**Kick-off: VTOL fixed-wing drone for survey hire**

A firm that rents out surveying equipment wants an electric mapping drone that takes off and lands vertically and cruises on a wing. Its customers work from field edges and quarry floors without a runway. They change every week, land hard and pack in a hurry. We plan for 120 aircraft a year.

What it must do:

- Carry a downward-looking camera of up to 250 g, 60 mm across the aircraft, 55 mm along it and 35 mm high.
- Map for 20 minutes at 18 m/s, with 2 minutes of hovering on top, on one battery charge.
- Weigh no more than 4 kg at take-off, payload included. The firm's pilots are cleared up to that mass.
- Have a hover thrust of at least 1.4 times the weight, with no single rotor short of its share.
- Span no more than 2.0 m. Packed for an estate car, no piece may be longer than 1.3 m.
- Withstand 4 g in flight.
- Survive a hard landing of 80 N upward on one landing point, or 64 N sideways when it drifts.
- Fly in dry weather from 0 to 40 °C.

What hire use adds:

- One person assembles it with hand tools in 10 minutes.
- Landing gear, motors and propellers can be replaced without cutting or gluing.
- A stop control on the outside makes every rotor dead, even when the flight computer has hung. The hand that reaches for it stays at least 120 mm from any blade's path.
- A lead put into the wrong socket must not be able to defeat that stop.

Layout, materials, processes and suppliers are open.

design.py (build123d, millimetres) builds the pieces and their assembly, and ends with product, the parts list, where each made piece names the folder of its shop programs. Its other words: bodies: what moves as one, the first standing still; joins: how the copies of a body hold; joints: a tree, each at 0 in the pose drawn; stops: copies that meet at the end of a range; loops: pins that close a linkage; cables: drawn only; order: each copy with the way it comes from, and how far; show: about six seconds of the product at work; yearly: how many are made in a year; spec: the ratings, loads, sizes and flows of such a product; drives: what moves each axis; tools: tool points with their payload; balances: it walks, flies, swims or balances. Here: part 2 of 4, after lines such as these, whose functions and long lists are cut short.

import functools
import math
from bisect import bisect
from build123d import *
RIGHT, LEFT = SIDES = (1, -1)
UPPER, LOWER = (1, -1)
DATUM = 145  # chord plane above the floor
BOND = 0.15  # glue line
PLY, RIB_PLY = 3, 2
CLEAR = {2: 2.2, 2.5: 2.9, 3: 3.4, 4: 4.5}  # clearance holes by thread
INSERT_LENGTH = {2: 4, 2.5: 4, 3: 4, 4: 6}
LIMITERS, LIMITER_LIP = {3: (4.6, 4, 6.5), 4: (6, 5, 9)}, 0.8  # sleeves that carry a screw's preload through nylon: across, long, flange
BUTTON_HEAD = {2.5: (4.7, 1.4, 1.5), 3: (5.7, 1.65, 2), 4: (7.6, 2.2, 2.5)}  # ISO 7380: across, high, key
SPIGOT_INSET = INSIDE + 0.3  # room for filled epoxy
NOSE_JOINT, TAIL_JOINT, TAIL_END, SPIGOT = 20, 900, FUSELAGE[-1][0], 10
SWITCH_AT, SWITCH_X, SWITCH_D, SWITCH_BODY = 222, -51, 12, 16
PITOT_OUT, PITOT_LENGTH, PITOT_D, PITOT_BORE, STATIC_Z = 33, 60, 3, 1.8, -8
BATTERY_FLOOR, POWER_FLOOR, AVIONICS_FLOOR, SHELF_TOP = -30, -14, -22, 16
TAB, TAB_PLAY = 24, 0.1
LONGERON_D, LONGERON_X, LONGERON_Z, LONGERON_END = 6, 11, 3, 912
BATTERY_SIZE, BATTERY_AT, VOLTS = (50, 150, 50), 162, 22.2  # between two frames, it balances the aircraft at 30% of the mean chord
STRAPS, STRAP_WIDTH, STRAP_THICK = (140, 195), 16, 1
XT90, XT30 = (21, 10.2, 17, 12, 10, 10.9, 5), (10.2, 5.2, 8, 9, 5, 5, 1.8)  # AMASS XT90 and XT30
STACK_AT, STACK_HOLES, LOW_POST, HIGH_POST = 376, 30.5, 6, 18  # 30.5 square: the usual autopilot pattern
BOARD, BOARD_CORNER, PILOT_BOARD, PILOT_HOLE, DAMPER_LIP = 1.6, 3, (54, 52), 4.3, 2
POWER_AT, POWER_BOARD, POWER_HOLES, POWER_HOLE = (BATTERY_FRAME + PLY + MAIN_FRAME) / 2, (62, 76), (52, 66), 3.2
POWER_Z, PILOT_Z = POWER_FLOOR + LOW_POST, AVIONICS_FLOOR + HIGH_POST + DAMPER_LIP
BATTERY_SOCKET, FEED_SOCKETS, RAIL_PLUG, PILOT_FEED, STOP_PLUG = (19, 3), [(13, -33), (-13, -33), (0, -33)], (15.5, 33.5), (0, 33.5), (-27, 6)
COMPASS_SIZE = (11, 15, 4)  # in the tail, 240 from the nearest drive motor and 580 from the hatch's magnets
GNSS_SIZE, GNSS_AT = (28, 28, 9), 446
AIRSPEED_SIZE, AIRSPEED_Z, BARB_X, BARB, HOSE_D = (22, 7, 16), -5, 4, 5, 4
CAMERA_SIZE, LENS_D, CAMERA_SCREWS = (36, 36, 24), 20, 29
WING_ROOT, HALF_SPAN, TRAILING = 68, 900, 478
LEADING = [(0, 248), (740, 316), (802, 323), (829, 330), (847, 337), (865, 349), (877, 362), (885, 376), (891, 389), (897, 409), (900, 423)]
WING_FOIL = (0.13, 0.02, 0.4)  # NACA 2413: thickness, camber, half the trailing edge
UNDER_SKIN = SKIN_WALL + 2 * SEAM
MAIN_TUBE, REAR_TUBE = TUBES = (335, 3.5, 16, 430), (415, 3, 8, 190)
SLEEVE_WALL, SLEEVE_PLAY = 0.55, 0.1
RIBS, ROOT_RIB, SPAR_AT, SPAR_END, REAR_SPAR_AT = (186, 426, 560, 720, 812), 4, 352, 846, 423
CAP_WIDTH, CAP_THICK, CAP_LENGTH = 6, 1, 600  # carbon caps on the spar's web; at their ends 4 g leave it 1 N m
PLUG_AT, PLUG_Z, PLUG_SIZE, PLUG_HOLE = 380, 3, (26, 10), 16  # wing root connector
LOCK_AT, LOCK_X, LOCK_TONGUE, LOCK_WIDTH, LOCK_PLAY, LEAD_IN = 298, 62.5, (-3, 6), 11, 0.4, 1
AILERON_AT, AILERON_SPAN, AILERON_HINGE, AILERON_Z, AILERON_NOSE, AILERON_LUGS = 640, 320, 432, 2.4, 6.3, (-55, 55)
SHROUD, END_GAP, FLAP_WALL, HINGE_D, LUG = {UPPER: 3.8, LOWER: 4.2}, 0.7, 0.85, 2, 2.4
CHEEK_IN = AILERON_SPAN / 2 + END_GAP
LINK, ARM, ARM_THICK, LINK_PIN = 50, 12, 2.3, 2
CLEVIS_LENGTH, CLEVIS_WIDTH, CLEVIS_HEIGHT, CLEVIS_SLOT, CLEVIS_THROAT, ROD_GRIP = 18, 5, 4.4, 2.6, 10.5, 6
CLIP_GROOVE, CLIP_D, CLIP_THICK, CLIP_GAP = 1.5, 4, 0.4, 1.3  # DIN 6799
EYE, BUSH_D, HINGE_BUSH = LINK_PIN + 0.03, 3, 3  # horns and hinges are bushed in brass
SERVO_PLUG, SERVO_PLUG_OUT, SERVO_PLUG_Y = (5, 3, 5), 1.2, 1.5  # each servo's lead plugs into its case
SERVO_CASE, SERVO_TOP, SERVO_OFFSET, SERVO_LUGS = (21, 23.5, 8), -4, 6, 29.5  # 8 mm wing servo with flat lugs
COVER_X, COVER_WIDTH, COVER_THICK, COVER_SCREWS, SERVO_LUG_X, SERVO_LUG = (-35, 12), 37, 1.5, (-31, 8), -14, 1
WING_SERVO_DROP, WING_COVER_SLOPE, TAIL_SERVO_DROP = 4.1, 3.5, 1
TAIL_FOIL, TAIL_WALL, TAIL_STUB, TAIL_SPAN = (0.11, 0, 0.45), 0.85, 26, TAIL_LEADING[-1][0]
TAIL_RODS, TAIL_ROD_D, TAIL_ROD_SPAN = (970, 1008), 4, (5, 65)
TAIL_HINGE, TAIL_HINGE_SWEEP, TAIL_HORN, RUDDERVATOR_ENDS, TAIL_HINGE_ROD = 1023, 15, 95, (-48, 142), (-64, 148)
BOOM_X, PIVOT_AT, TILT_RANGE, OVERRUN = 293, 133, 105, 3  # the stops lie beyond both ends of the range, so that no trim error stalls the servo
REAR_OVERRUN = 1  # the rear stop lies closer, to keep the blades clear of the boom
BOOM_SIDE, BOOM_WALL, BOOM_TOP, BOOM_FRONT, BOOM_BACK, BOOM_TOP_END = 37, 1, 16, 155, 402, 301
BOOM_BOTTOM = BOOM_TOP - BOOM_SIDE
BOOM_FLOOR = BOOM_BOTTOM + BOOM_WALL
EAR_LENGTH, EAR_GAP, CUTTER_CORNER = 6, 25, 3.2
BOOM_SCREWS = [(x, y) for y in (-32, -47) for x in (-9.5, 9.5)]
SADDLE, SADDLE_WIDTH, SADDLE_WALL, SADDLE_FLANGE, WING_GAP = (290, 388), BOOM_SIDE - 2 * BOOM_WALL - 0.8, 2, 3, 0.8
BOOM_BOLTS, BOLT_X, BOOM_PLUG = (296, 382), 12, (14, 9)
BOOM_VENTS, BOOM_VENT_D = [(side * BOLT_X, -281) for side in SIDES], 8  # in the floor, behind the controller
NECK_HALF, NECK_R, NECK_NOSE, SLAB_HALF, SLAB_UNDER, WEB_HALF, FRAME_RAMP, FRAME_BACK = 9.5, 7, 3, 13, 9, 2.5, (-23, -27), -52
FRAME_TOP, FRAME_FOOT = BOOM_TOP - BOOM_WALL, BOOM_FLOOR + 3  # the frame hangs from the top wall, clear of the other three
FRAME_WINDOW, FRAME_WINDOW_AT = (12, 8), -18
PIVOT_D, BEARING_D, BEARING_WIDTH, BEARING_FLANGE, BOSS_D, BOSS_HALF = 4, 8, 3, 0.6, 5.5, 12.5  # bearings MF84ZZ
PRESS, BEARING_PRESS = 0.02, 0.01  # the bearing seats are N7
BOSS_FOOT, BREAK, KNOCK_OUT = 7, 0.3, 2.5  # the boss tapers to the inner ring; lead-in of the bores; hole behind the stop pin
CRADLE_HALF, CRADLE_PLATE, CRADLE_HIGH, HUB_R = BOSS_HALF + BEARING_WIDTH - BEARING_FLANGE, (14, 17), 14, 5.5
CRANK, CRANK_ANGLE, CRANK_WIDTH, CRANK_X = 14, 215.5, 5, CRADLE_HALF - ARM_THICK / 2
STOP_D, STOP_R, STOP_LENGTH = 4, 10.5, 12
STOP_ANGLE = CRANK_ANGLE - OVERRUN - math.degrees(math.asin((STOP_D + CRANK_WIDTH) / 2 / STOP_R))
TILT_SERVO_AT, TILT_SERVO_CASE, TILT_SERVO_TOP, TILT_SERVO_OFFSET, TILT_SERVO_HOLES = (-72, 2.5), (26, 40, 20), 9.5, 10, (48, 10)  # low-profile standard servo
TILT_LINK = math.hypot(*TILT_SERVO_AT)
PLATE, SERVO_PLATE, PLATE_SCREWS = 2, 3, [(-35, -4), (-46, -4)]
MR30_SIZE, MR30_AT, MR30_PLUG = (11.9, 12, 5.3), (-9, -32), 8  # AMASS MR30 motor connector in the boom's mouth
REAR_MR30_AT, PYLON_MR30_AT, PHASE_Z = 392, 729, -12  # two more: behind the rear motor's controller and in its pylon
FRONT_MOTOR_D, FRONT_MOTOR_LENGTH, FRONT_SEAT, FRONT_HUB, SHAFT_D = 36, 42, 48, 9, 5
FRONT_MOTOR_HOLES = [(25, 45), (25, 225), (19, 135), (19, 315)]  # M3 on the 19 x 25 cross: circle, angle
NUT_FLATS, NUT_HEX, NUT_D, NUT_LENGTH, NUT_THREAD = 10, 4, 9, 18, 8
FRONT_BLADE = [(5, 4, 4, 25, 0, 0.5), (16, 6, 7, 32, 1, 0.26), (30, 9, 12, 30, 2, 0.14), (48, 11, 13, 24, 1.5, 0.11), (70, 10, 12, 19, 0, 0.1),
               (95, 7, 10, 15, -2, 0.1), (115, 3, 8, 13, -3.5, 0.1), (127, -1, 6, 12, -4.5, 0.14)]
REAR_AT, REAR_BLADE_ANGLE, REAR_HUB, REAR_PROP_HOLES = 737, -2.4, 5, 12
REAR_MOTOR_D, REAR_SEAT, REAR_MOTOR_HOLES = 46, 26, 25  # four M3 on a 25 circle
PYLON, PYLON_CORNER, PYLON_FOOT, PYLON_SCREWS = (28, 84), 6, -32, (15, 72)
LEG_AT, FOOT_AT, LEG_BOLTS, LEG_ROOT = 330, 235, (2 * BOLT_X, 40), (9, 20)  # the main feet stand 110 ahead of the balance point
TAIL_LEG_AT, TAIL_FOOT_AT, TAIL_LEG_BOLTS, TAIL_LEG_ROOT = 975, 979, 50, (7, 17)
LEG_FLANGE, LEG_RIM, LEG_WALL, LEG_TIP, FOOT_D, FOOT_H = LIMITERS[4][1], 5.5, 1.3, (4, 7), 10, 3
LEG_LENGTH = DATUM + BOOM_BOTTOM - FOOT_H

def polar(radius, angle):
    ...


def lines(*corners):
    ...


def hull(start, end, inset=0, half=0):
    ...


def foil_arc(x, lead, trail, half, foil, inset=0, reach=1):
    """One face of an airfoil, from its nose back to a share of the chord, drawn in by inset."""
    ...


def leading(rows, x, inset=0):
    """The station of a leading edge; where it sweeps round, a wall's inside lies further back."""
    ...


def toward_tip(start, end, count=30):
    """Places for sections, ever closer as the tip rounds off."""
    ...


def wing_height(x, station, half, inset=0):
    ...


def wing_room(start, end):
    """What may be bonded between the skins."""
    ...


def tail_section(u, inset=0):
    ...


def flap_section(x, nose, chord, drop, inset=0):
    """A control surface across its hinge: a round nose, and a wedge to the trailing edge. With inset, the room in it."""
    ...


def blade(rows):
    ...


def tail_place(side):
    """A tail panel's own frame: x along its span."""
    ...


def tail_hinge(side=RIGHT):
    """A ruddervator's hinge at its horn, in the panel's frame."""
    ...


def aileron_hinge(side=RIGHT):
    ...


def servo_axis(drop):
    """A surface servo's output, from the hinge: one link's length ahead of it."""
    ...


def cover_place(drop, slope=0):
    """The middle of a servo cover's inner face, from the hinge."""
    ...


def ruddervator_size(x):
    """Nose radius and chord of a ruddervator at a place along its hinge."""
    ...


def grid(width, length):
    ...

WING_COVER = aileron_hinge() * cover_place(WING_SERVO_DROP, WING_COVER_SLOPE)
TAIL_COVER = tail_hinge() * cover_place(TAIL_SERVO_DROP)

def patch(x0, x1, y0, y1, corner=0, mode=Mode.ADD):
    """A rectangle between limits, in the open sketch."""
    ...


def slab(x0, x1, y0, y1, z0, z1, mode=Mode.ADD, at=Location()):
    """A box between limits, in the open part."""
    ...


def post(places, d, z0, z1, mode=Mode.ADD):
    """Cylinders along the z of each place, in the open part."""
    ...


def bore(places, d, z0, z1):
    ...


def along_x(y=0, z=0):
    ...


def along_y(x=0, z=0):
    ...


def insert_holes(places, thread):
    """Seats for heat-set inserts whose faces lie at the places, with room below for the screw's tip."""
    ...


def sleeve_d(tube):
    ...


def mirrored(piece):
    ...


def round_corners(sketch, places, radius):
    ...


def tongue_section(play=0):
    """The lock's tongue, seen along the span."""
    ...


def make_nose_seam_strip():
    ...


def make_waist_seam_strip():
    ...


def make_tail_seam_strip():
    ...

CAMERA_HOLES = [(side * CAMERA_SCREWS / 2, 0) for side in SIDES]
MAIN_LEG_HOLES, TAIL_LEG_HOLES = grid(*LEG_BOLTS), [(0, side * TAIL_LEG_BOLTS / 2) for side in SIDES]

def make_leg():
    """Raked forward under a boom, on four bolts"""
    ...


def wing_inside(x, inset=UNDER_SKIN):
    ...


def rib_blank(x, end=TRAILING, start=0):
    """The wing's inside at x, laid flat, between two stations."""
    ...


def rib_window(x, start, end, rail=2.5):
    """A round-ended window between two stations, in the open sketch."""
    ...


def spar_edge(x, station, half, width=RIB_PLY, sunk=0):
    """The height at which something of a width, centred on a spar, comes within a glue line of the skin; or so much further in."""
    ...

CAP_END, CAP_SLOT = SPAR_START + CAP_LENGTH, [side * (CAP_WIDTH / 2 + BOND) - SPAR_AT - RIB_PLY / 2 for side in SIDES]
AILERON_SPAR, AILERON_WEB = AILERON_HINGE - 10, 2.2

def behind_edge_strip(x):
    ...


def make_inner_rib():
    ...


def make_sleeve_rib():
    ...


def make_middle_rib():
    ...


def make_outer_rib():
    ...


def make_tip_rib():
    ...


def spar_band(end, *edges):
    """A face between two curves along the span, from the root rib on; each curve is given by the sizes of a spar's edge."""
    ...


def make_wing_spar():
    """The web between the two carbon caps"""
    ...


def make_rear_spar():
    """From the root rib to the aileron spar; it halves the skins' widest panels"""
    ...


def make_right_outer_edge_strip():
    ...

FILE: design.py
def make_left_outer_edge_strip():
    return mirrored(make_right_outer_edge_strip())


@functools.cache
def make_right_root_rib():
    """Closes the wing's root; carries the plug, and the tongue for the lock screw"""
    outer = WING_ROOT + ROOT_RIB
    with BuildPart() as root:
        with BuildSketch(Plane.YZ.offset(WING_ROOT)):
            add(rib_blank(outer))
            rib_window(outer, 263, LOCK_AT - 9)
            rib_window(outer, REAR_SPAR_AT + 5, 444, 2)
            with Locations((-PLUG_AT, PLUG_Z)):
                Rectangle(PLUG_SIZE[0] + 0.2, PLUG_SIZE[1] + 0.2, mode=Mode.SUBTRACT)
        extrude(amount=ROOT_RIB)
        with BuildSketch(Plane.YZ.offset(WING_ROOT)):
            add(tongue_section())
        extrude(amount=LOCK_X - 5 - WING_ROOT)
        chamfer(root.faces().sort_by(Axis.X)[0].edges(), LEAD_IN)
        insert_holes([Pos(LOCK_X, -LOCK_AT, LOCK_TONGUE[0]) * Rot(180, 0, 0)], 3)
    return root.part


def make_left_root_rib():
    return mirrored(make_right_root_rib())


BOOM_POSTS, LEG_POSTS = [(side * BOLT_X, -station) for station in BOOM_BOLTS for side in SIDES], [(x, y - LEG_AT) for x, y in MAIN_LEG_HOLES]
FLOOR_HOLES = [((x, y + PIVOT_AT), d) for places, d in ((BOOM_POSTS, CLEAR[3]), (LEG_POSTS, CLEAR[4]), (BOOM_VENTS, BOOM_VENT_D)) for x, y in places]


def make_hard_point():
    """Two ribs on the main sleeve, and under them a saddle that stands out through the skin and guides the boom; drawn about the boom's centre plane"""
    half, inner, (front, back) = SADDLE_WIDTH / 2, SADDLE_WIDTH / 2 - SADDLE_WALL, SADDLE
    outer, roof, way = BOOM_X + half + SADDLE_FLANGE, BOOM_FLOOR + BOOM_PLUG[1] + TAB_PLAY, BOOM_PLUG[0] / 2 + TAB_PLAY
    blank, main_sleeve = rib_blank(outer, 410, behind_edge_strip(outer)), [along_x(-MAIN_TUBE[0], MAIN_TUBE[1])]
    with BuildPart() as point:
        with BuildSketch(Plane.XY.offset(BOOM_FLOOR)):
            patch(-half, half, -front, -back, 3)
        extrude(amount=-5.5 - BOOM_FLOOR)
        chamfer(point.faces().sort_by(Axis.Z)[0].edges(), 0.6)
        for z0, z1 in ((BOOM_FLOOR, roof), (roof + 1.4, 0)):
            slab(-inner, inner, -front - SADDLE_WALL, SADDLE_WALL - back, z0, z1, Mode.SUBTRACT)
        for posts, thread in ((BOOM_POSTS, 3), (LEG_POSTS, 4)):
            post(posts, thread + 5, BOOM_FLOOR, roof)
        slab(-inner, inner, -front - 1, -BOOM_BOLTS[0], BOOM_FLOOR, roof)
        slab(-way, way, -front, SADDLE_WALL - back, BOOM_FLOOR, roof, Mode.SUBTRACT)  # the way of the boom's leads, with their socket at its mouth
        slab(-way, way, -SPAR_AT - 8, SADDLE_WALL - back, roof, 0, Mode.SUBTRACT)
        for side in SIDES:
            with BuildSketch(Plane.YZ.offset(side * inner)):
                add(blank)
                rib_window(outer, SPAR_AT + 10, 403, 2)
                rib_window(outer, front + 2, MAIN_TUBE[0] - 13)
            extrude(amount=side * SADDLE_WALL, dir=(1, 0, 0))
            with BuildSketch(Plane.YZ.offset(side * half)):
                add(blank)
                add(wing_inside(outer, UNDER_SKIN + 1.2), mode=Mode.SUBTRACT)
            extrude(amount=side * SADDLE_FLANGE, dir=(1, 0, 0))
        post(main_sleeve, sleeve_d(MAIN_TUBE) + 2.6, -inner, inner)
        bore(main_sleeve, sleeve_d(MAIN_TUBE) + 0.2, -half, half)
        slab(-BOOM_SIDE, BOOM_SIDE, *CAP_SLOT, spar_edge(BOOM_X - half, SPAR_AT, LOWER, CAP_WIDTH, -TAB_PLAY), 30, Mode.SUBTRACT)
        for posts, thread in ((BOOM_POSTS, 3), (LEG_POSTS, 4)):
            insert_holes([Pos(*at, BOOM_FLOOR) * Rot(180, 0, 0) for at in posts], thread)
    return point.part


def servo_bay(cover):
    """The window, the cover's recess and the insert seats of a servo bay, in the open part."""
    with BuildSketch(Plane(cover)) as recess:
        patch(COVER_X[0] - 0.4, COVER_X[1] + 0.4, -COVER_WIDTH / 2 - 0.4, COVER_WIDTH / 2 + 0.4, 3)
    extrude(recess.sketch, amount=-6, mode=Mode.SUBTRACT)
    slab(COVER_SCREWS[0] + 4.2, COVER_SCREWS[1] - 4.2, -COVER_WIDTH / 2 + 0.8, COVER_WIDTH / 2 - 0.8, -1, SERVO_CASE[2] + 0.4, Mode.SUBTRACT, cover)
    seats = [cover * Pos(x, 0) * Rot(180, 0, 0) for x in COVER_SCREWS]
    bore(seats, 3.5, 1, -INSERT_LENGTH[2.5])
    bore(seats, CLEAR[2.5], 0, -INSERT_LENGTH[2.5] - 1.5)


def servo_seat(cover, mode=Mode.ADD):
    """The frame and the two bosses that a servo bay is cut from."""
    slab(COVER_X[0] - 3, COVER_X[1] + 3, -COVER_WIDTH / 2 - 2.5, COVER_WIDTH / 2 + 2.5, -5, 2, mode, cover)
    post([cover * Pos(x, 0) for x in COVER_SCREWS], 7.6, 0, 5, mode)


@functools.cache
def make_right_aileron_spar():
    """Closes the skins ahead of the aileron; carries its hinge lugs and its servo bay"""
    inner, outer = AILERON_AT - CHEEK_IN, AILERON_AT + CHEEK_IN
    with BuildPart() as spar:
        slab(inner - LUG, outer + LUG, AILERON_WEB - AILERON_SPAR, -AILERON_SPAR, -20, 20)
        for x in (inner - LUG, outer):
            slab(x, x + LUG, -AILERON_SPAR, -AILERON_HINGE - 28, -20, 20)
        servo_seat(WING_COVER)
        for x in (COVER_X[0] - 2, COVER_X[1]):
            slab(AILERON_AT + x, AILERON_AT + x + 2, WING_COVER.position.Y - COVER_WIDTH / 2 - 1, 0.5 - AILERON_SPAR, -20, 0)
        add(wing_room(inner - 5, outer + 5), mode=Mode.INTERSECT)
        for x in AILERON_LUGS:
            with BuildSketch(Plane.YZ.offset(AILERON_AT + x - LUG / 2)):
                with Locations((-AILERON_HINGE, AILERON_Z)):
                    Circle(2.8)
                patch(0.5 - AILERON_SPAR, -AILERON_HINGE, AILERON_Z - 2.2, AILERON_Z + 2.2)
            extrude(amount=LUG)
        bore([along_x(-AILERON_HINGE, AILERON_Z)], HINGE_D + 0.2, inner - 5, outer + 5)
        servo_bay(WING_COVER)
    return spar.part


def make_left_aileron_spar():
    return mirrored(make_right_aileron_spar())


AILERON_ENDS, LUG_NOTCH = (-AILERON_SPAN / 2, AILERON_SPAN / 2), LUG / 2 + 0.4


def bush_seats(ends, lugs=()):
    """A hinge's bushes, in both ends of the surface and beside each lug: the seat's mouth, and the way into it."""
    return [(ends[0], 1), (ends[1], -1), *((x + LUG_NOTCH, 1) for x in lugs)]


def flap(ends, sizes, drop, lugs=()):
    """A hollow control surface along x about its hinge, with its horn at x = 0; sizes: nose radius and chord at each end."""
    def size(x):
        return [a + (b - a) * (x - ends[0]) / (ends[1] - ends[0]) for a, b in zip(*sizes)]

    with BuildPart() as surface:
        add(Solid.make_loft([flap_section(x, *size(x), drop) for x in ends], ruled=True))
        add(Solid.make_loft([flap_section(x, *size(x), drop, FLAP_WALL) for x in (ends[0] - 1, ends[1] + 1)], ruled=True), mode=Mode.SUBTRACT)
        for start, end in ((ends[0], ends[0] + 4.5), (ends[1] - 4.5, ends[1]), (-3, 3), *((x - 6, x + 6) for x in lugs)):
            post([along_x()], 2 * size((start + end) / 2)[0] - FLAP_WALL, start, end)
        with BuildSketch(Plane.YZ):
            nose, chord = size(0)
            root = [(-back, FLAP_WALL / 2 - nose + (nose - drop) * back / chord) for back in (2.5, 13)]
            Polygon(*root, (0, -ARM - 2), (1, -ARM + 2), align=None)
            with Locations((0, -ARM)):
                Circle(BUSH_D)
                Circle(BUSH_D / 2 + BOND, mode=Mode.SUBTRACT)
        extrude(amount=ARM_THICK / 2, both=True)
        for x in lugs:
            with BuildSketch(Plane.YZ.offset(x)):
                Circle(3.4)
                Polygon((0, 3), (8, 8), (8, -8), (0, -3), align=None)
            extrude(amount=LUG_NOTCH, both=True, mode=Mode.SUBTRACT)
        bore([along_x()], HINGE_D + 0.3, ends[0] - 1, ends[1] + 1)
        for x, inward in bush_seats(ends, lugs):
            bore([along_x()], BUSH_D + 2 * BOND, x, x + inward * HINGE_BUSH)
    return surface.part


def make_aileron():
    return flap(AILERON_ENDS, [(AILERON_NOSE, TRAILING - AILERON_HINGE)] * 2, AILERON_Z, AILERON_LUGS)


SERVO_SEAT = (SERVO_CASE[2] - SERVO_LUG) / 2


def make_servo_cover():
    """Carries a surface servo on two posts; the arm comes out through the slot"""
    posts = [(SERVO_LUG_X, side * SERVO_LUGS / 2) for side in SIDES]
    with BuildPart() as cover:
        with BuildSketch():
            patch(*COVER_X, -COVER_WIDTH / 2, COVER_WIDTH / 2, 3)
            SlotOverall(28, ARM_THICK + 1.7, rotation=90, mode=Mode.SUBTRACT)
            with Locations(*((x, 0) for x in COVER_SCREWS)):
                Circle(CLEAR[2.5] / 2, mode=Mode.SUBTRACT)
        extrude(amount=-COVER_THICK)
        post(posts, 5.6, 0, SERVO_SEAT)
        insert_holes([Pos(*at, SERVO_SEAT) for at in posts], 2)
    return cover.part


# ---------------------------------------------------------------- tail

def rod_webs(start, end, mode=Mode.ADD):
    for station in TAIL_RODS:
        slab(start, end, -station - 3.2, -station + 3.2, -12, 12, mode)


def tail_stub(inset):
    """Both panels' roots, from the centre plane to the joints, in the airframe's frame; with inset, the room in them."""
    with BuildPart() as stub:
        add(Solid.make_loft([tail_section(u, inset) for u in (-8, TAIL_STUB + inset)], ruled=True))
    with BuildPart() as placed:
        add(tail_place(RIGHT) * stub.part)
        split(bisect_by=Plane.YZ, keep=Keep.TOP)
        mirror(about=Plane.YZ)
    return placed.part


TAIL_POSTS, COMPASS_ROOF = [(x, y - TAIL_LEG_AT) for x, y in TAIL_LEG_HOLES], BOOM_BOTTOM + COMPASS_SIZE[2] + 1


def make_tail_block():
    """The fuselage's tail cone with the roots of both panels."""
    wall, longerons = 1, [along_y(side * LONGERON_X, LONGERON_Z) for side in SIDES]
    with BuildPart() as room:
        add(hull(TAIL_JOINT - SPIGOT - 1, TAIL_END - 12, wall))
        add(hull(TAIL_JOINT - SPIGOT - 2, TAIL_JOINT + 3, -5), mode=Mode.SUBTRACT)
        add(hull(TAIL_JOINT - SPIGOT - 1, TAIL_JOINT + 5, SPIGOT_INSET + wall))
        add(tail_stub(wall))
        for side in SIDES:
            for station in TAIL_RODS:
                slab(side * -3, side * 40, -station - 3.2, -station + 3.2, -3.5, 12, Mode.SUBTRACT, tail_place(side))
            slab(side * (LONGERON_X - 4.3), side * 30, SPIGOT + 2 - TAIL_JOINT, -LONGERON_END - 1.5, LONGERON_Z - 4.3, LONGERON_Z + 4.3, Mode.SUBTRACT)
    with BuildPart() as block:
        add(hull(TAIL_JOINT + BOND, TAIL_END))
        add(hull(TAIL_JOINT - SPIGOT, TAIL_JOINT + 1, SPIGOT_INSET))
        add(tail_stub(0))
        with BuildSketch(Plane.XY.offset(BOOM_BOTTOM)):  # pad for the leg
            with Locations((0, -TAIL_LEG_AT)):
                SlotCenterToCenter(TAIL_LEG_BOLTS, 2 * TAIL_LEG_ROOT[0] + 2, rotation=90)
        extrude(amount=9)
        add(room.part, mode=Mode.SUBTRACT)
        post(TAIL_POSTS, 10, BOOM_BOTTOM + 1, BOOM_BOTTOM + 10)
        insert_holes([Pos(x, y, BOOM_BOTTOM) * Rot(180, 0, 0) for x, y in TAIL_POSTS], 4)
        width, length, pad = COMPASS_SIZE[0] / 2 + 0.3, COMPASS_SIZE[1] / 2 + 0.3, Pos(0, -TAIL_LEG_AT)  # the compass's pocket, and the way of its lead
        slab(-width - 1.2, width + 1.2, -length - 1.2, length + 10.2, BOOM_BOTTOM + 1, COMPASS_ROOF + 1.2, at=pad)
        slab(-width, width, -length, length, BOOM_BOTTOM, COMPASS_ROOF, Mode.SUBTRACT, pad)
        slab(-4, 4, length, length + 9, BOOM_BOTTOM, COMPASS_ROOF + 2, Mode.SUBTRACT, pad)
        bore(longerons, LONGERON_D + 0.2, SPIGOT + 1 - TAIL_JOINT, -LONGERON_END)
        bore([tail_place(side) * Pos(0, -station) * Rot(0, side * 90, 0) for side in SIDES for station in TAIL_RODS], TAIL_ROD_D + 0.2, TAIL_ROD_SPAN[0], TAIL_STUB + 1)
    return block.part


def ruddervator_room(grow):
    """The cove and the cut-out that a ruddervator swings in, in the panel's frame."""
    sections = []
    for x in (RUDDERVATOR_ENDS[0] - END_GAP - grow, RUDDERVATOR_ENDS[1] + END_GAP + grow):
        nose = ruddervator_size(x)[0]
        r, lip = nose + 0.55 + grow, 0.7 * nose + grow
        z = math.sqrt(r * r - lip * lip)
        sections.append(Wire([Edge.make_three_point_arc((x, lip, -z), (x, r, 0), (x, lip, z)), *lines((x, lip, z), (x, lip, 12), (x, -70, 12), (x, -70, -12), (x, lip, -12), (x, lip, -z))]))
    return tail_hinge() * Solid.make_loft(sections, ruled=True)


@functools.cache
def make_right_tail_panel():
    """Drawn flat, with x along its span."""
    root = TAIL_STUB + 0.1
    with BuildPart() as room:
        add(Solid.make_loft([tail_section(u, TAIL_WALL) for u in toward_tip(root - 1, TAIL_SPAN - 12)]))
        add(ruddervator_room(1.2), mode=Mode.SUBTRACT)
        slab(RUDDERVATOR_ENDS[1], 200, 6, -70, -12, 12, Mode.SUBTRACT, tail_hinge())
        slab(-90, RUDDERVATOR_ENDS[0], 2.5, -70, -12, 12, Mode.SUBTRACT, tail_hinge())
        rod_webs(root - 2, TAIL_ROD_SPAN[1] + 1.5, Mode.SUBTRACT)
        servo_seat(TAIL_COVER, Mode.SUBTRACT)
        slab(24, RUDDERVATOR_ENDS[1] - 14, 30, 31, -12, 12, Mode.SUBTRACT, tail_hinge())
    with BuildPart() as panel:
        add(Solid.make_loft([tail_section(u) for u in toward_tip(root, TAIL_SPAN)]))
        add(room.part, mode=Mode.SUBTRACT)
        add(ruddervator_room(0), mode=Mode.SUBTRACT)
        servo_bay(TAIL_COVER)
        bore([along_x(-station) for station in TAIL_RODS], TAIL_ROD_D + 0.2, 0, TAIL_ROD_SPAN[1] + 0.3)
        bore([tail_hinge() * along_x()], HINGE_D + 0.2, -TAIL_HORN, TAIL_HINGE_ROD[1])
    return panel.part


def make_left_tail_panel():
    return mirrored(make_right_tail_panel())


@functools.cache
def make_right_ruddervator():
    return flap(RUDDERVATOR_ENDS, [ruddervator_size(x) for x in RUDDERVATOR_ENDS], 0)


def make_left_ruddervator():
    return mirrored(make_right_ruddervator())


# ---------------------------------------------------------------- booms and tilt units

def wing_notch(x):
    """What a boom's side wall loses to the wing's nose, as (y, z) from the pivot: open to the rear, so that the boom slides on."""
    lead = leading(LEADING, x)
    deepest = min(range(round(lead) + 1, BOOM_BACK), key=lambda s: wing_height(x, s, LOWER))
    top, bottom = (foil_arc(0, lead, TRAILING, half, WING_FOIL, -WING_GAP, (end - lead) / (TRAILING - lead)) for half, end in ((UPPER, BOOM_TOP_END), (LOWER, deepest)))
    back = -BOOM_BACK - 10
    outline = Wire([top, *lines(top @ 1, (0, (top @ 1).Y, 30), (0, back, 30), (0, back, (bottom @ 1).Z), bottom @ 1), bottom])
    return Face(Plane.YZ.to_local_coords(Pos(0, PIVOT_AT) * outline))


@functools.cache
def make_right_boom():
    """Every cut edge is deburred and rounded to 0.3 after milling"""
    half, front, back = BOOM_SIDE / 2, PIVOT_AT - BOOM_FRONT, PIVOT_AT - BOOM_BACK
    with BuildPart() as boom:
        with BuildSketch(Plane.XZ.offset(-front)):
            patch(-half, half, BOOM_BOTTOM, BOOM_TOP)
            patch(BOOM_WALL - half, half - BOOM_WALL, BOOM_FLOOR, FRAME_TOP, mode=Mode.SUBTRACT)
        extrude(amount=front - back)
        with BuildSketch(Plane.XY.offset(FRAME_TOP - 0.5)):
            patch(-EAR_GAP / 2, EAR_GAP / 2, front + 10, front - EAR_LENGTH, CUTTER_CORNER)
            patch(-half - 1, half + 1, PIVOT_AT - BOOM_TOP_END, back - 1)
        extrude(amount=5, mode=Mode.SUBTRACT)
        for side in SIDES:
            with BuildSketch(Plane.YZ.offset(side * half)):
                add(wing_notch(BOOM_X + side * (half - BOOM_WALL / 2) - BOOM_WALL / 2))
            extrude(amount=-side * (BOOM_WALL + 0.3), dir=(1, 0, 0), mode=Mode.SUBTRACT)
        bore(BOOM_SCREWS, CLEAR[2.5], 0, BOOM_TOP)
        for at, d in FLOOR_HOLES:
            bore([at], d, 0, BOOM_BOTTOM)
    return boom.part


def make_left_boom():
    """Every cut edge is deburred and rounded to 0.3 after milling"""
    return mirrored(make_right_boom())


STOP_PLACE = along_x(*polar(STOP_R, STOP_ANGLE))
STOP_END = STOP_LENGTH - CRADLE_HALF - 0.6


def rims(part, d, x):
    """The round edges of a diameter that lie so far to either side of the centre plane."""
    return [edge for edge in part.edges().filter_by(GeomType.CIRCLE) if abs(2 * edge.radius - d) < 0.005 and abs(abs(edge.arc_center.X) - x) < 0.005]


def frame_outline(web):
    """A tilt frame from the side: nose, neck and the slab under the boom's top; with the web that carries the servo plate."""
    ramp, crest = FRAME_RAMP
    with BuildSketch() as outline:
        under = [(FRAME_BACK, FRAME_FOOT), (crest - 2, FRAME_FOOT), (crest - 2, -NECK_R)] if web else [(FRAME_BACK, SLAB_UNDER), (crest, SLAB_UNDER), (crest, -NECK_R)]
        Polygon((NECK_NOSE, -NECK_R), (NECK_NOSE, NECK_R), (ramp, NECK_R), (crest, FRAME_TOP), (FRAME_BACK + LEAD_IN, FRAME_TOP), (FRAME_BACK, FRAME_TOP - LEAD_IN), *under, align=None)
        with Locations((NECK_NOSE, 0)):
            Circle(NECK_R)
        round_corners(outline, [(ramp, NECK_R), under[2] if web else under[1]], CUTTER_CORNER)
    return outline.sketch


def make_tilt_frame():
    with BuildPart() as frame:
        for web, half in ((False, NECK_HALF), (True, WEB_HALF)):
            with BuildSketch(Plane.YZ):
                add(frame_outline(web))
            extrude(amount=half, both=True)
        with BuildSketch(Plane.YZ):
            add(frame_outline(False))
            patch(FRAME_RAMP[1], FRAME_BACK, SLAB_UNDER, FRAME_TOP, mode=Mode.INTERSECT)
        extrude(amount=SLAB_HALF, both=True)
        post([along_x()], BOSS_FOOT, -BOSS_HALF, BOSS_HALF)
        chamfer(rims(frame, BOSS_FOOT, BOSS_HALF), (BOSS_FOOT - BOSS_D) / 2)
        with BuildSketch():
            with Locations((0, FRAME_WINDOW_AT)):
                RectangleRounded(*FRAME_WINDOW, CUTTER_CORNER)
        extrude(amount=BOOM_TOP, both=True, mode=Mode.SUBTRACT)
        bore([along_x()], PIVOT_D, -BOSS_HALF, BOSS_HALF)
        bore([STOP_PLACE], STOP_D - PRESS, -NECK_HALF, STOP_END)
        bore([STOP_PLACE], KNOCK_OUT, STOP_END, NECK_HALF)
        chamfer(rims(frame, PIVOT_D, BOSS_HALF) + rims(frame, STOP_D - PRESS, NECK_HALF), BREAK)
        bore([along_x(*at) for at in PLATE_SCREWS], 3, -WEB_HALF, WEB_HALF)
        bore(BOOM_SCREWS, 2.5, SLAB_UNDER, FRAME_TOP)
    return frame.part


CRANK_PIN = polar(CRANK, CRANK_ANGLE)
FRONT_MOTOR_SCREWS = [polar(circle / 2, angle) for circle, angle in FRONT_MOTOR_HOLES]


def cradle_outline():
    """A cradle from the side. The crank's back meets the stop pin just below cruise, and the upright flank meets it just past full tilt."""
    flank = polar(STOP_R, STOP_ANGLE - TILT_RANGE - REAR_OVERRUN)[0] + STOP_D / 2
    with BuildSketch() as outline:
        Circle(HUB_R)
        Polygon((flank, 2 - HUB_R), (CRADLE_PLATE[0] - 3, -CRADLE_HIGH), (CRADLE_PLATE[1], -CRADLE_HIGH), (CRADLE_PLATE[1], CRADLE_HIGH), (flank, CRADLE_HIGH), align=None)
        with Locations(polar(CRANK / 2, CRANK_ANGLE)):
            SlotCenterToCenter(CRANK, CRANK_WIDTH, rotation=CRANK_ANGLE)
        fillet([v for v in outline.vertices() if abs(math.hypot(v.X, v.Y) - HUB_R) < 0.01 and abs(v.Y) > 0.01], CUTTER_CORNER)
        round_corners(outline, [(flank, CRADLE_HIGH)], 2)
    return outline.sketch


def make_cradle():
    inner = CRADLE_HALF - ARM_THICK
    with BuildPart() as cradle:
        with BuildSketch(Plane.YZ):
            add(cradle_outline())
        extrude(amount=CRADLE_HALF, both=True)
        slab(-inner, inner, CRADLE_PLATE[0], -2 * CRANK, -2 * CRADLE_HIGH, 2 * CRADLE_HIGH, Mode.SUBTRACT)
        bore([along_x()], BEARING_D - BEARING_PRESS, -CRADLE_HALF, CRADLE_HALF)
        chamfer(rims(cradle, BEARING_D - BEARING_PRESS, CRADLE_HALF), BREAK)
        bore([along_x(*CRANK_PIN)], EYE, 0, CRADLE_HALF)
        bore([along_y() * Pos(*at) for at in FRONT_MOTOR_SCREWS], CLEAR[3], *CRADLE_PLATE)
        bore([along_y()], 9, *CRADLE_PLATE)
    return cradle.part


PIN_LENGTH, PIN_HEAD, PIN_PLAY, PIN_THREAD, PIN_KEY, PIN_SOCKET = 2 * (BOSS_HALF + BEARING_WIDTH) - 0.2, 2, 0.02, 8, 2, 2.5


def make_pivot_pin():
    """Its end screw clamps both inner rings to the frame, while a hexagon key holds its head"""
    with BuildPart() as pin:
        post([(0, 0)], BOSS_D, 0, -PIN_HEAD)
        post([(0, 0)], PIVOT_D - PIN_PLAY, 0, PIN_LENGTH)
        ends = pin.edges().filter_by(GeomType.CIRCLE).sort_by(Axis.Z)
        chamfer([ends[0], ends[-1]], 0.3)
        bore([(0, 0)], 2.5, PIN_LENGTH, PIN_LENGTH - PIN_THREAD)
        bore([(0, 0)], 2.05, PIN_LENGTH, PIN_LENGTH - PIN_THREAD - 1.5)
        bore([(0, 0)], PIN_KEY + 0.05, -PIN_HEAD, PIN_SOCKET + 0.5 - PIN_HEAD)
        with BuildSketch(Plane.XY.offset(-PIN_HEAD)):
            RegularPolygon(PIN_KEY / 2, 6, major_radius=False)
        extrude(amount=PIN_SOCKET, mode=Mode.SUBTRACT)
    return pin.part


TILT_SERVO_MIDDLE = (TILT_SERVO_AT[0] - TILT_SERVO_OFFSET, TILT_SERVO_AT[1])
TILT_SERVO_SCREWS = [(TILT_SERVO_MIDDLE[0] + y, TILT_SERVO_MIDDLE[1] + z) for y, z in grid(*TILT_SERVO_HOLES)]

def make_servo_plate():
    """Drawn flat: x is the tilt unit's y, and y its z"""
    middle, length, height = TILT_SERVO_MIDDLE[0], TILT_SERVO_CASE[1] + 0.6, TILT_SERVO_CASE[2] + 0.6
    with BuildPart() as plate:
        with BuildSketch():
            patch(FRAME_BACK - 1, middle - 30, FRAME_FOOT + 4.5, FRAME_TOP - 2, 2)
            patch(FRAME_RAMP[1] - 3, FRAME_BACK - 6, FRAME_FOOT + 4.5, SLAB_UNDER - 4, 2)
            patch(middle - length / 2, middle + length / 2, TILT_SERVO_AT[1] - height / 2, BOOM_TOP, mode=Mode.SUBTRACT)
            with Locations(*PLATE_SCREWS):
                Circle(CLEAR[3] / 2, mode=Mode.SUBTRACT)
            with Locations(*TILT_SERVO_SCREWS):
                Circle(1.5, mode=Mode.SUBTRACT)
        extrude(amount=SERVO_PLATE)
    return plate.part


NUT_TIP = [(NUT_D / 2, 9), (3.3, 14), (0.8, NUT_LENGTH)]  # three points of the pointed end's arc


def propeller_nut():
    with BuildPart() as nut:
        with BuildSketch(Plane.XZ):
            with BuildLine():
                Polyline(NUT_TIP[2], (0, NUT_LENGTH), (0, 0), (NUT_FLATS, 0), (NUT_FLATS, NUT_HEX), (NUT_D / 2, NUT_HEX), NUT_TIP[0])
                ThreePointArc(*NUT_TIP)
            make_face()
        revolve(axis=Axis.Z)
        with BuildSketch():
            RegularPolygon(NUT_FLATS / 2, 6, major_radius=False)
        extrude(amount=NUT_LENGTH, mode=Mode.INTERSECT)
        bore([(0, 0)], SHAFT_D, 0, NUT_THREAD)
        bore([(0, 0)], 4.2, 0, NUT_THREAD + 2)
    return nut.part


def make_right_propeller_nut():
    return propeller_nut()


def make_left_propeller_nut():
    """Tapped left-handed, so that the propeller's drag tightens it too"""
    return propeller_nut()


PROP_SCREWS = [(side * REAR_PROP_HOLES / 2, 0) for side in SIDES]


def make_propeller_plate():
    with BuildPart() as plate:
        with BuildSketch():
            Circle(11)
            with Locations(*PROP_SCREWS):
                Circle(CLEAR[3] / 2, mode=Mode.SUBTRACT)
        extrude(amount=PLATE)
    return plate.part


def circuit_board(size, holes, hole):
    with BuildPart() as board:
        with BuildSketch():
            RectangleRounded(*size, BOARD_CORNER)
            with Locations(*grid(*holes)):
                Circle(hole / 2, mode=Mode.SUBTRACT)
        extrude(amount=BOARD)
    return board.part


def poles(kind, at=(0, 0)):
    """The two contacts of an upright connector: the left one, then the right one."""
    return [(at[0] - side * kind[5] / 2, at[1]) for side in SIDES]


def make_power_board():
    with BuildPart() as board:
        add(circuit_board(POWER_BOARD, POWER_HOLES, POWER_HOLE))
        for kind, at in ((XT90, BATTERY_SOCKET), *((XT30, at) for at in FEED_SOCKETS)):
            bore(poles(kind, at), kind[6], 0, BOARD)
    return board.part


def make_autopilot_board():
    return circuit_board(PILOT_BOARD, (STACK_HOLES, STACK_HOLES), PILOT_HOLE)


# ---------------------------------------------------------------- standard parts and bought units

@functools.cache
def button_screw(d, length):
    across, high, key = BUTTON_HEAD[d]
    with BuildPart() as screw:
        with BuildSketch(Plane.XZ):
            with BuildLine():
                Polyline((0.25 * across, high), (0, high), (0, -length), (0.38 * d, -length), (d / 2, 0.12 * d - length), (d / 2, 0), (across / 2, 0), (across / 2, 0.15 * high))
                ThreePointArc((across / 2, 0.15 * high), (0.39 * across, 0.64 * high), (0.25 * across, high))
            make_face()
        revolve(axis=Axis.Z)
        with BuildSketch(Plane.XY.offset(high)):
            RegularPolygon(key / 2, 6, major_radius=False)
        extrude(amount=-0.7 * high, mode=Mode.SUBTRACT)
    return screw.part


def make_servo_screw():
    with BuildPart() as screw:
        with BuildSketch(Plane.XZ):
            Polygon((0, -5), (0.75, -5), (1, -4.75), (1, 0), (2, 0), (2, 0.7), (1.2, 1.6), (0, 1.6), align=None)
        revolve(axis=Axis.Z)
        slab(-1, 1, -0.25, 0.25, 0.6, 2, Mode.SUBTRACT)
        slab(-0.25, 0.25, -1, 1, 0.6, 2, Mode.SUBTRACT)
    return screw.part


def tube(d, hole, length, plugged=0):
    """A rod, tube or insert from z = 0 up."""
    with BuildPart() as piece:
        post([(0, 0)], d, 0, length)
        if hole:
            bore([(0, 0)], hole, 0, length - plugged)
    return piece.part


def threaded_insert(thread):
    with BuildPart() as piece:
        post([(0, 0)], thread + 1, 0, -INSERT_LENGTH[thread])
        bore([(0, 0)], thread, 0, -INSERT_LENGTH[thread])
    return piece.part


def limiter(thread):
    """Its flange stands on z = 0, and its sleeve points down."""
    across, long, flange = LIMITERS[thread]
    with BuildPart() as piece:
        post([(0, 0)], flange, 0, LIMITER_LIP)
        post([(0, 0)], across, 0, -long)
        bore([(0, 0)], CLEAR[thread], LIMITER_LIP, -long)
    return piece.part


def spar_cap(half):
    """A flat strip, as it lies bent along the spar's edge."""
    with BuildPart() as cap:
        with BuildSketch(Plane.XY.offset((RIB_PLY - CAP_WIDTH) / 2)):
            add(spar_band(CAP_END, (SPAR_AT, half, CAP_WIDTH), (SPAR_AT, half, CAP_WIDTH, CAP_THICK)))
        extrude(amount=CAP_WIDTH, dir=(0, 0, 1))
    return cap.part


def dowel(d, length):
    with BuildPart() as pin:
        post([(0, 0)], d, 0, length)
        chamfer(pin.edges().filter_by(GeomType.CIRCLE), d / 10)
    return pin.part


def threaded_rod(link):
    with BuildPart() as rod:
        post([(0, 0)], LINK_PIN, 0, -rod_length(link))
    return rod.part


def rod_length(link):
    return round(link - 2 * (CLEVIS_LENGTH - ROD_GRIP))


def hex_nut(d, flats, high):
    with BuildPart() as nut:
        with BuildSketch():
            RegularPolygon(flats / 2, 6, major_radius=False)
            Circle(d / 2, mode=Mode.SUBTRACT)
        extrude(amount=high)
    return nut.part


STUD, POST_THREAD = 6, 5.5


def standoff(length):
    with BuildPart() as spacer:
        with BuildSketch():
            RegularPolygon(2.5, 6, major_radius=False)
        extrude(amount=length)
        post([(0, 0)], 3, 0, -STUD)
        bore([(0, 0)], 3, length, length - POST_THREAD)
    return spacer.part


def make_damper():
    with BuildPart() as damper:
        post([(0, 0)], 6.5, -DAMPER_LIP, BOARD + DAMPER_LIP)
        bore([(0, 0)], 7, 0, BOARD)
        post([(0, 0)], PILOT_HOLE, 0, BOARD)
        bore([(0, 0)], 3.1, -DAMPER_LIP, BOARD + DAMPER_LIP)
    return damper.part


def make_foot():
    with BuildPart() as foot:
        post([(0, 0)], FOOT_D, 0, -FOOT_H)
    return foot.part


def make_bearing_outer_ring():
    with BuildPart() as ring:
        post([(0, 0)], BEARING_D, 0, BEARING_WIDTH)
        post([(0, 0)], BEARING_D + 2 * BEARING_FLANGE, BEARING_WIDTH - BEARING_FLANGE, BEARING_WIDTH)
        bore([(0, 0)], BOSS_D + 0.2, 0, BEARING_WIDTH)
    return ring.part


def make_clevis():
    """Its pin lies along x, and the rod leaves along y."""
    with BuildPart() as clevis:
        with BuildSketch(Plane.YZ):
            Circle(CLEVIS_HEIGHT / 2)
            patch(0, CLEVIS_LENGTH - ROD_GRIP, -CLEVIS_HEIGHT / 2, CLEVIS_HEIGHT / 2)
            Circle(LINK_PIN / 2 + 0.01, mode=Mode.SUBTRACT)
        extrude(amount=CLEVIS_WIDTH / 2, both=True)
        post([along_y()], 4, CLEVIS_LENGTH - ROD_GRIP, CLEVIS_LENGTH)
        slab(-CLEVIS_SLOT / 2, CLEVIS_SLOT / 2, -3, CLEVIS_THROAT, -3, 3, Mode.SUBTRACT)
        bore([along_y()], LINK_PIN, CLEVIS_THROAT, CLEVIS_LENGTH)
    return clevis.part


CLIP_SEAT = CLEVIS_WIDTH + CLIP_THICK + 0.05  # the groove's far side, from under the pin's head


def make_clevis_pin():
    with BuildPart() as pin:
        post([(0, 0)], LINK_PIN + 1.2, 0, 0.6)
        post([(0, 0)], LINK_PIN, 0, -CLEVIS_WIDTH)
        post([(0, 0)], CLIP_GROOVE, -CLEVIS_WIDTH, -CLIP_SEAT)
        post([(0, 0)], LINK_PIN, -CLIP_SEAT, -CLIP_SEAT - 0.7)
        chamfer(pin.edges().filter_by(GeomType.CIRCLE).sort_by(Axis.Z)[0], 0.2)
    return pin.part


def make_clevis_clip():
    """Open toward y."""
    with BuildPart() as clip:
        with BuildSketch():
            Circle(CLIP_D / 2)
            Circle(CLIP_GROOVE / 2, mode=Mode.SUBTRACT)
            Polygon((-CLIP_GAP / 2, 0), (CLIP_GAP / 2, 0), (CLIP_GAP / 2, 0.5), (CLIP_GAP, CLIP_D / 2), (-CLIP_GAP, CLIP_D / 2), (-CLIP_GAP / 2, 0.5), align=None, mode=Mode.SUBTRACT)
        extrude(amount=CLIP_THICK)
    return clip.part


# Where each kind of servo has its socket: z points out of the case
SURFACE_SOCKET = Plane((SERVO_TOP - SERVO_CASE[0], SERVO_PLUG_Y, 0), (0, 1, 0), (-1, 0, 0)).location
TILT_SOCKET = Plane((-9, -TILT_SERVO_OFFSET - TILT_SERVO_CASE[1] / 2, -2), (1, 0, 0), (0, -1, 0)).location


def servo_plug(place=Location(), grow=0, mode=Mode.ADD):
    width, thick = (size / 2 + grow for size in SERVO_PLUG[:2])
    slab(-width, width, -thick, thick, SERVO_PLUG_OUT - SERVO_PLUG[2], SERVO_PLUG_OUT, mode, place)


def make_servo_plug():
    with BuildPart() as piece:
        servo_plug(grow=PRESS / 2)
    return piece.part


def make_surface_servo():
    """From the output axis, in the plane of its arm."""
    high, long, thick = SERVO_CASE
    with BuildPart() as servo:
        with BuildSketch(Plane.YZ.offset(SERVO_TOP)):
            with Locations((-SERVO_OFFSET, 0)):
                RectangleRounded(long, thick, 1)
        extrude(amount=-high)
        with BuildSketch():
            with Locations((SERVO_LUG_X, -SERVO_OFFSET)):
                SlotCenterToCenter(SERVO_LUGS, 5.2, rotation=90)
                with Locations((0, SERVO_LUGS / 2), (0, -SERVO_LUGS / 2)):
                    Circle(1.2, mode=Mode.SUBTRACT)
        extrude(amount=SERVO_LUG / 2, both=True)
        bore([along_x()], 4.05, SERVO_TOP, SERVO_TOP - 5)
        servo_plug(SURFACE_SOCKET, mode=Mode.SUBTRACT)
    return servo.part


def servo_arm(radius, angle, spline, start, middle):
    with BuildPart() as arm:
        with BuildSketch(Plane.YZ.offset(middle)):
            Circle(spline / 2 + 1.3)
            with Locations(polar(radius / 2, angle)):
                SlotCenterToCenter(radius, CRANK_WIDTH - 0.4, rotation=angle)
            with Locations(polar(radius, angle)):
                Circle(EYE / 2, mode=Mode.SUBTRACT)
        extrude(amount=ARM_THICK / 2, both=True)
        post([along_x()], spline, start, middle)
    return arm.part


def make_tilt_servo():
    high, long, thick = TILT_SERVO_CASE
    with BuildPart() as servo:
        with BuildSketch(Plane.YZ.offset(TILT_SERVO_TOP)):
            with Locations((-TILT_SERVO_OFFSET, 0)):
                RectangleRounded(long, thick, 1.5)
        extrude(amount=-high)
        with BuildSketch(Plane.YZ):
            with Locations((-TILT_SERVO_OFFSET, 0)):
                RectangleRounded(TILT_SERVO_HOLES[0] + 6.5, thick - 2, 1.5)
                with Locations(*grid(*TILT_SERVO_HOLES)):
                    Circle(CLEAR[3] / 2, mode=Mode.SUBTRACT)
        extrude(amount=WEB_HALF)
        bore([along_x()], 6.05, TILT_SERVO_TOP, TILT_SERVO_TOP - 6)
        servo_plug(TILT_SOCKET, mode=Mode.SUBTRACT)
    return servo.part


def stator(base_d, base, screws, core_d, top, shaft):
    """An outrunner's base, bearing tube and twelve wound teeth."""
    with BuildPart() as piece:
        post([(0, 0)], base_d, 0, base)
        chamfer(piece.edges().filter_by(GeomType.CIRCLE).sort_by(Axis.Z)[0], 1.5)
        post([(0, 0)], 0.55 * core_d, base, top)
        with BuildSketch(Plane.XY.offset(base + 2)):
            with PolarLocations(0.36 * core_d, 12):
                Rectangle(0.27 * core_d, 0.11 * core_d)
        extrude(amount=top - base - 2)
        bore([(0, 0)], shaft + 0.05, 0, top)
        bore(screws, 3, 0, base)
    return piece.part


FRONT_BASE, REAR_BASE, FRONT_THREAD = 6, 5, 7


def make_front_rotor():
    r, length = FRONT_MOTOR_D / 2, FRONT_MOTOR_LENGTH
    with BuildPart() as rotor:
        with BuildSketch(Plane.XZ):
            Polygon((0, 0.5), (SHAFT_D / 2, 0.5), (SHAFT_D / 2, length - 6), (r - 3, length - 6), (r - 3, FRONT_BASE + 0.7), (r, FRONT_BASE + 0.7), (r, length - 3), (r - 3, length),
                    (9, length), (9, FRONT_SEAT - 2), (8, FRONT_SEAT), (SHAFT_D / 2, FRONT_SEAT), (SHAFT_D / 2, FRONT_SEAT + FRONT_HUB + FRONT_THREAD),
                    (0, FRONT_SEAT + FRONT_HUB + FRONT_THREAD), align=None)
        revolve(axis=Axis.Z)
        bore([polar(r - 6, 60 * k) for k in range(6)], 5, length - 7, length)
    return rotor.part


def make_rear_rotor():
    r = REAR_MOTOR_D / 2
    with BuildPart() as rotor:
        with BuildSketch(Plane.XZ):
            Polygon((0, 0.5), (2, 0.5), (2, REAR_SEAT - 7), (r - 2.5, REAR_SEAT - 7), (r - 2.5, REAR_BASE + 0.7), (r, REAR_BASE + 0.7), (r, REAR_SEAT - 5), (r - 2, REAR_SEAT - 3),
                    (10, REAR_SEAT - 2), (10, REAR_SEAT), (2, REAR_SEAT), (2, REAR_SEAT + 4), (0, REAR_SEAT + 4), align=None)
        revolve(axis=Axis.Z)
        bore([polar(r - 7.5, 60 * k + 30) for k in range(6)], 8, REAR_SEAT - 8, REAR_SEAT)
        bore(PROP_SCREWS, 3, REAR_SEAT, REAR_SEAT - 6.5)
    return rotor.part


def propeller(rows, hub_d, hub, shaft, holes=()):
    """Two blades that thrust along z when they turn anticlockwise about it."""
    with BuildPart() as piece:
        post([(0, 0)], hub_d, -hub / 2, hub / 2)
        with PolarLocations(0, 2):
            add(blade(rows))
        bore([(0, 0)], shaft + 0.05, -hub, hub)
        if holes:
            bore(holes, 3.1, -hub, hub)
    return piece.part


def unit(size, corner=1.5):
    """A sealed module, standing on z = 0."""
    with BuildPart() as piece:
        with BuildSketch():
            RectangleRounded(size[0], size[1], corner)
        extrude(amount=size[2])
    return piece.part


def radio(size, whip):
    with BuildPart() as piece:
        add(unit(size))
        post([along_y(0, size[2] - 1)], 1.6, 0, -size[1] / 2 - whip)
    return piece.part


def make_satellite_receiver():
    with BuildPart() as piece:
        add(unit((*GNSS_SIZE[:2], GNSS_SIZE[2] - 4)))
        add(unit((25, 25, GNSS_SIZE[2]), 3))
    return piece.part


def make_strap():
    with BuildPart() as strap:
        with BuildSketch(Plane.XZ):
            half = BATTERY_SIZE[0] / 2
            patch(-half - STRAP_THICK, half + STRAP_THICK, -PLY - STRAP_THICK, BATTERY_SIZE[2] + STRAP_THICK, STRAP_THICK)
            patch(-half, half, -PLY, BATTERY_SIZE[2], mode=Mode.SUBTRACT)
        extrude(amount=STRAP_WIDTH / 2, both=True)
    return strap.part


def connector(width, height, length, nose):
    """A keyed plug (nose > 0) or socket (nose < 0): its body runs back along z from the mating face."""
    with BuildPart() as piece:
        slab(-width / 2, width / 2, -height / 2, height / 2, 0, -length)
        with BuildSketch():
            Trapezoid(width - 2.4 + PRESS * (nose > 0), height - 2.4 + PRESS * (nose > 0), 70)
        extrude(amount=nose, mode=Mode.ADD if nose > 0 else Mode.SUBTRACT)
    return piece.part


def board_socket(kind):
    """Stands on z = 0, with two pins through the board."""
    width, thick, high, _, nose, _, hole = kind
    with BuildPart() as socket:
        with Locations((0, 0, high)):
            add(connector(width, thick, high, -nose))
        post(poles(kind), hole - 0.2, 0, -BOARD - 1.5)
    return socket.part


def board_plug(kind):
    """As it sits on its socket."""
    width, thick, high, long, nose, _, _ = kind
    with BuildPart() as piece:
        with Locations(Pos(0, 0, high) * Rot(0, 180, 0)):
            add(connector(width, thick, long, nose))
    return piece.part


def make_airspeed_sensor():
    """Its two hose barbs point forward."""
    with BuildPart() as sensor:
        add(unit(AIRSPEED_SIZE, 1))
        post([along_y(side * BARB_X, AIRSPEED_SIZE[2] / 2) for side in SIDES], PITOT_D, 0, AIRSPEED_SIZE[1] / 2 + BARB)
    return sensor.part


def make_camera():
    with BuildPart() as camera:
        add(unit(CAMERA_SIZE, 3))
        post([(0, 0)], LENS_D, 0, -11)
        bore([(0, 0)], LENS_D - 5, -11, -10)
        bore(CAMERA_HOLES, 2.5, 0, 5)
    return camera.part


def make_arming_switch():
    with BuildPart() as switch:
        post([(0, 0)], SWITCH_D + 2, 0.05, 1.2)
        post([(0, 0)], SWITCH_D, -SWITCH_BODY, 1.2)
        post([(0, 0)], SWITCH_D - 3, 0, 2.2)
    return switch.part


# ---------------------------------------------------------------- where the copies stand

def at_station(station):
    return UP * Plane.XZ.offset(station).location


UP = Pos(0, 0, DATUM)
OVER, ABOUT = Rot(180, 0, 0), {RIGHT: Rot(0, 0, 0), LEFT: Rot(0, 0, 180)}
TILTS = [UP * Pos(side * BOOM_X, -PIVOT_AT) for side in SIDES]
MOTORS = [tilt * Pos(0, CRADLE_PLATE[1]) * along_y() for tilt in TILTS]
REAR_MOTOR = UP * Pos(0, -REAR_AT, PYLON_FOOT - PLATE) * OVER
REAR_ROTOR = REAR_MOTOR * Rot(0, 0, -REAR_BLADE_ANGLE)
PANELS = [UP * tail_place(side) for side in SIDES]
HINGES = [*(UP * aileron_hinge(side) for side in SIDES), *(panel * tail_hinge(side) for panel, side in zip(PANELS, SIDES))]
BAYS = list(zip(HINGES, SIDES * 2, (WING_SERVO_DROP,) * 2 + (TAIL_SERVO_DROP,) * 2, (WING_COVER_SLOPE,) * 2 + (0, 0)))
COVERS = [hinge * cover_place(drop, slope) * ABOUT[side] for hinge, side, drop, slope in BAYS]
SERVOS = [hinge * servo_axis(drop) * Rot(-slope, 0, 0) * Rot(0, 90 - 90 * side, 0) for hinge, side, drop, slope in BAYS]
ARMS = [hinge * servo_axis(drop) * ABOUT[side] for hinge, side, drop, slope in BAYS]
TILT_SERVOS = [tilt * Pos(0, *TILT_SERVO_AT) for tilt in TILTS]
# Each link from its pin in the horn or crank, with y toward the servo: the four surfaces, then the two tilt units
LINKS = [*(hinge * Pos(0, 0, -ARM) * Rot(-math.degrees(math.asin(drop / LINK)), 0, 0) for hinge, side, drop, slope in BAYS),
         *(tilt * Pos(CRANK_X, *CRANK_PIN) * Rot(math.degrees(math.atan2(TILT_SERVO_AT[1], TILT_SERVO_AT[0])), 0, 0) for tilt in TILTS)]
LINK_LENGTHS = [LINK] * 4 + [TILT_LINK] * 2
CLEVISES = [place for link, length in zip(LINKS, LINK_LENGTHS) for place in (link, link * Pos(0, length) * ABOUT[LEFT])]
PINS = [link * Pos(CLEVIS_WIDTH / 2, y) * along_x() for link, length in zip(LINKS, LINK_LENGTHS) for y in (0, length)]
CLIPS = [pin * Pos(0, 0, -CLIP_SEAT) * Rot(0, 0, 90) for pin in PINS]
BUSHES = [[hinge * ABOUT[side] * Pos(x, 0) * Rot(0, 90 * inward, 0) for x, inward in seats]
          for hinge, side, seats in zip(HINGES, (RIGHT, RIGHT, *SIDES), [bush_seats(AILERON_ENDS, AILERON_LUGS)] * 2 + [bush_seats(RUDDERVATOR_ENDS)] * 2)]
SERVO_SOCKETS = [*(servo * SURFACE_SOCKET for servo in SERVOS), *(servo * TILT_SOCKET for servo in TILT_SERVOS)]
RODS = [link * Pos(0, (length - rod_length(length)) / 2) * Rot(90, 0, 0) for link, length in zip(LINKS, LINK_LENGTHS)]
BEARINGS = [tilt * ABOUT[side] * Pos(BOSS_HALF, 0) * along_x() for tilt in TILTS for side in SIDES]
LEGS, TAIL_LEG = [UP * Pos(side * BOOM_X, -LEG_AT, BOOM_BOTTOM) for side in SIDES], UP * Pos(0, -TAIL_LEG_AT, BOOM_BOTTOM)
LEG_HOLES = [*(leg * Pos(*at) * OVER for leg in LEGS for at in MAIN_LEG_HOLES), *(TAIL_LEG * Pos(*at) * OVER for at in TAIL_LEG_HOLES)]
FEET = [UP * Pos(x, -station, BOOM_BOTTOM - LEG_LENGTH) for x, station in ((BOOM_X, FOOT_AT), (-BOOM_X, FOOT_AT), (0, TAIL_FOOT_AT))]
BOOM_HOLES = [UP * Pos(side * BOOM_X + x, y, BOOM_BOTTOM) * OVER for side in SIDES for x, y in BOOM_POSTS]
BOOM_PLUG_Z = BOOM_FLOOR + BOOM_PLUG[1] / 2
BOOM_SOCKETS = [UP * Pos(0, -SADDLE[0]) * along_y(side * BOOM_X, BOOM_PLUG_Z) for side in SIDES]
COVER_HOLES = [cover * Pos(x, 0) * OVER for cover in COVERS for x in COVER_SCREWS]
SERVO_SEATS = [cover * Pos(SERVO_LUG_X, side * SERVO_LUGS / 2, SERVO_SEAT) for cover in COVERS for side in SIDES]
BAY = UP * Pos(0, -POWER_AT)
POWER_TOP, PILOT = BAY * Pos(0, 0, POWER_Z + BOARD), UP * Pos(0, -STACK_AT, PILOT_Z)
ROOTS = [UP * Pos(side * WING_ROOT, -PLUG_AT, PLUG_Z) * ABOUT[side] * Plane.YZ.location for side in SIDES]
LOCKS = [UP * Pos(side * LOCK_X, -LOCK_AT) * OVER for side in SIDES]
MR30_Z, REAR_MR30_Z = BOOM_FLOOR + MR30_SIZE[2] / 2, AVIONICS_FLOOR + MR30_SIZE[2] / 2
MR30 = [*(tilt * Pos(0, MR30_AT[1]) * along_y(MR30_AT[0], MR30_Z) for tilt in TILTS),
        *(UP * Pos(0, -station) * ABOUT[LEFT] * along_y(0, z) for station, z in ((REAR_MR30_AT, REAR_MR30_Z), (PYLON_MR30_AT, PHASE_Z)))]
PLUG_DEPTH, SOCKET_DEPTH = 8, 10.5
WING_WEBS = {station: [at_station(station + RIB_PLY * (side == LEFT)) * Rot(0, 90 - 90 * side, 0) for side in SIDES] for station in (SPAR_AT, REAR_SPAR_AT)}
STRIPS = [UP * Rot(0, 90 - 90 * side, 0) for side in SIDES]


def at_span(x, side):
    return UP * Plane.YZ.offset(x if side == RIGHT else -x - RIB_PLY).location


def spanwise(tube_row, x, side=RIGHT):
    return UP * Pos(side * x, -tube_row[0], tube_row[1]) * Rot(0, side * 90, 0)


def sleeve(tube_row, length, plugged=0):
    return tube(sleeve_d(tube_row), tube_row[2] + SLEEVE_PLAY, length, plugged)


if __name__ == "__main__":
    right_propeller = propeller(FRONT_BLADE, 16, FRONT_HUB, SHAFT_D)
    ribs = [make_inner_rib(), make_sleeve_rib(), make_middle_rib(), make_outer_rib(), make_tip_rib()]
    spar, hard_point, aileron, cover, leg, foot = make_wing_spar(), make_hard_point(), make_aileron(), make_servo_cover(), make_leg(), make_foot()
    rear_spar, caps, strips = make_rear_spar(), [spar_cap(UPPER), spar_cap(LOWER)], [make_nose_seam_strip(), make_waist_seam_strip(), make_tail_seam_strip()]
    clevis_pin, clevis_clip, lead_plug, low_standoff = make_clevis_pin(), make_clevis_clip(), make_servo_plug(), standoff(LOW_POST)
    tilt_frame, cradle, pivot_pin, servo_plate = make_tilt_frame(), make_cradle(), make_pivot_pin(), make_servo_plate()
    surface_servo, tilt_servo, clevis, outer_ring, front_rotor = make_surface_servo(), make_tilt_servo(), make_clevis(), make_bearing_outer_ring(), make_front_rotor()
    front_stator = stator(FRONT_MOTOR_D - 1, FRONT_BASE, FRONT_MOTOR_SCREWS, FRONT_MOTOR_D - 7, FRONT_MOTOR_LENGTH - 6.1, SHAFT_D)
    surface_arm, tilt_arm = servo_arm(ARM, -90, 4, SERVO_TOP - 4.95, 0), servo_arm(CRANK, CRANK_ANGLE, 6, TILT_SERVO_TOP - 5.95, CRANK_X)
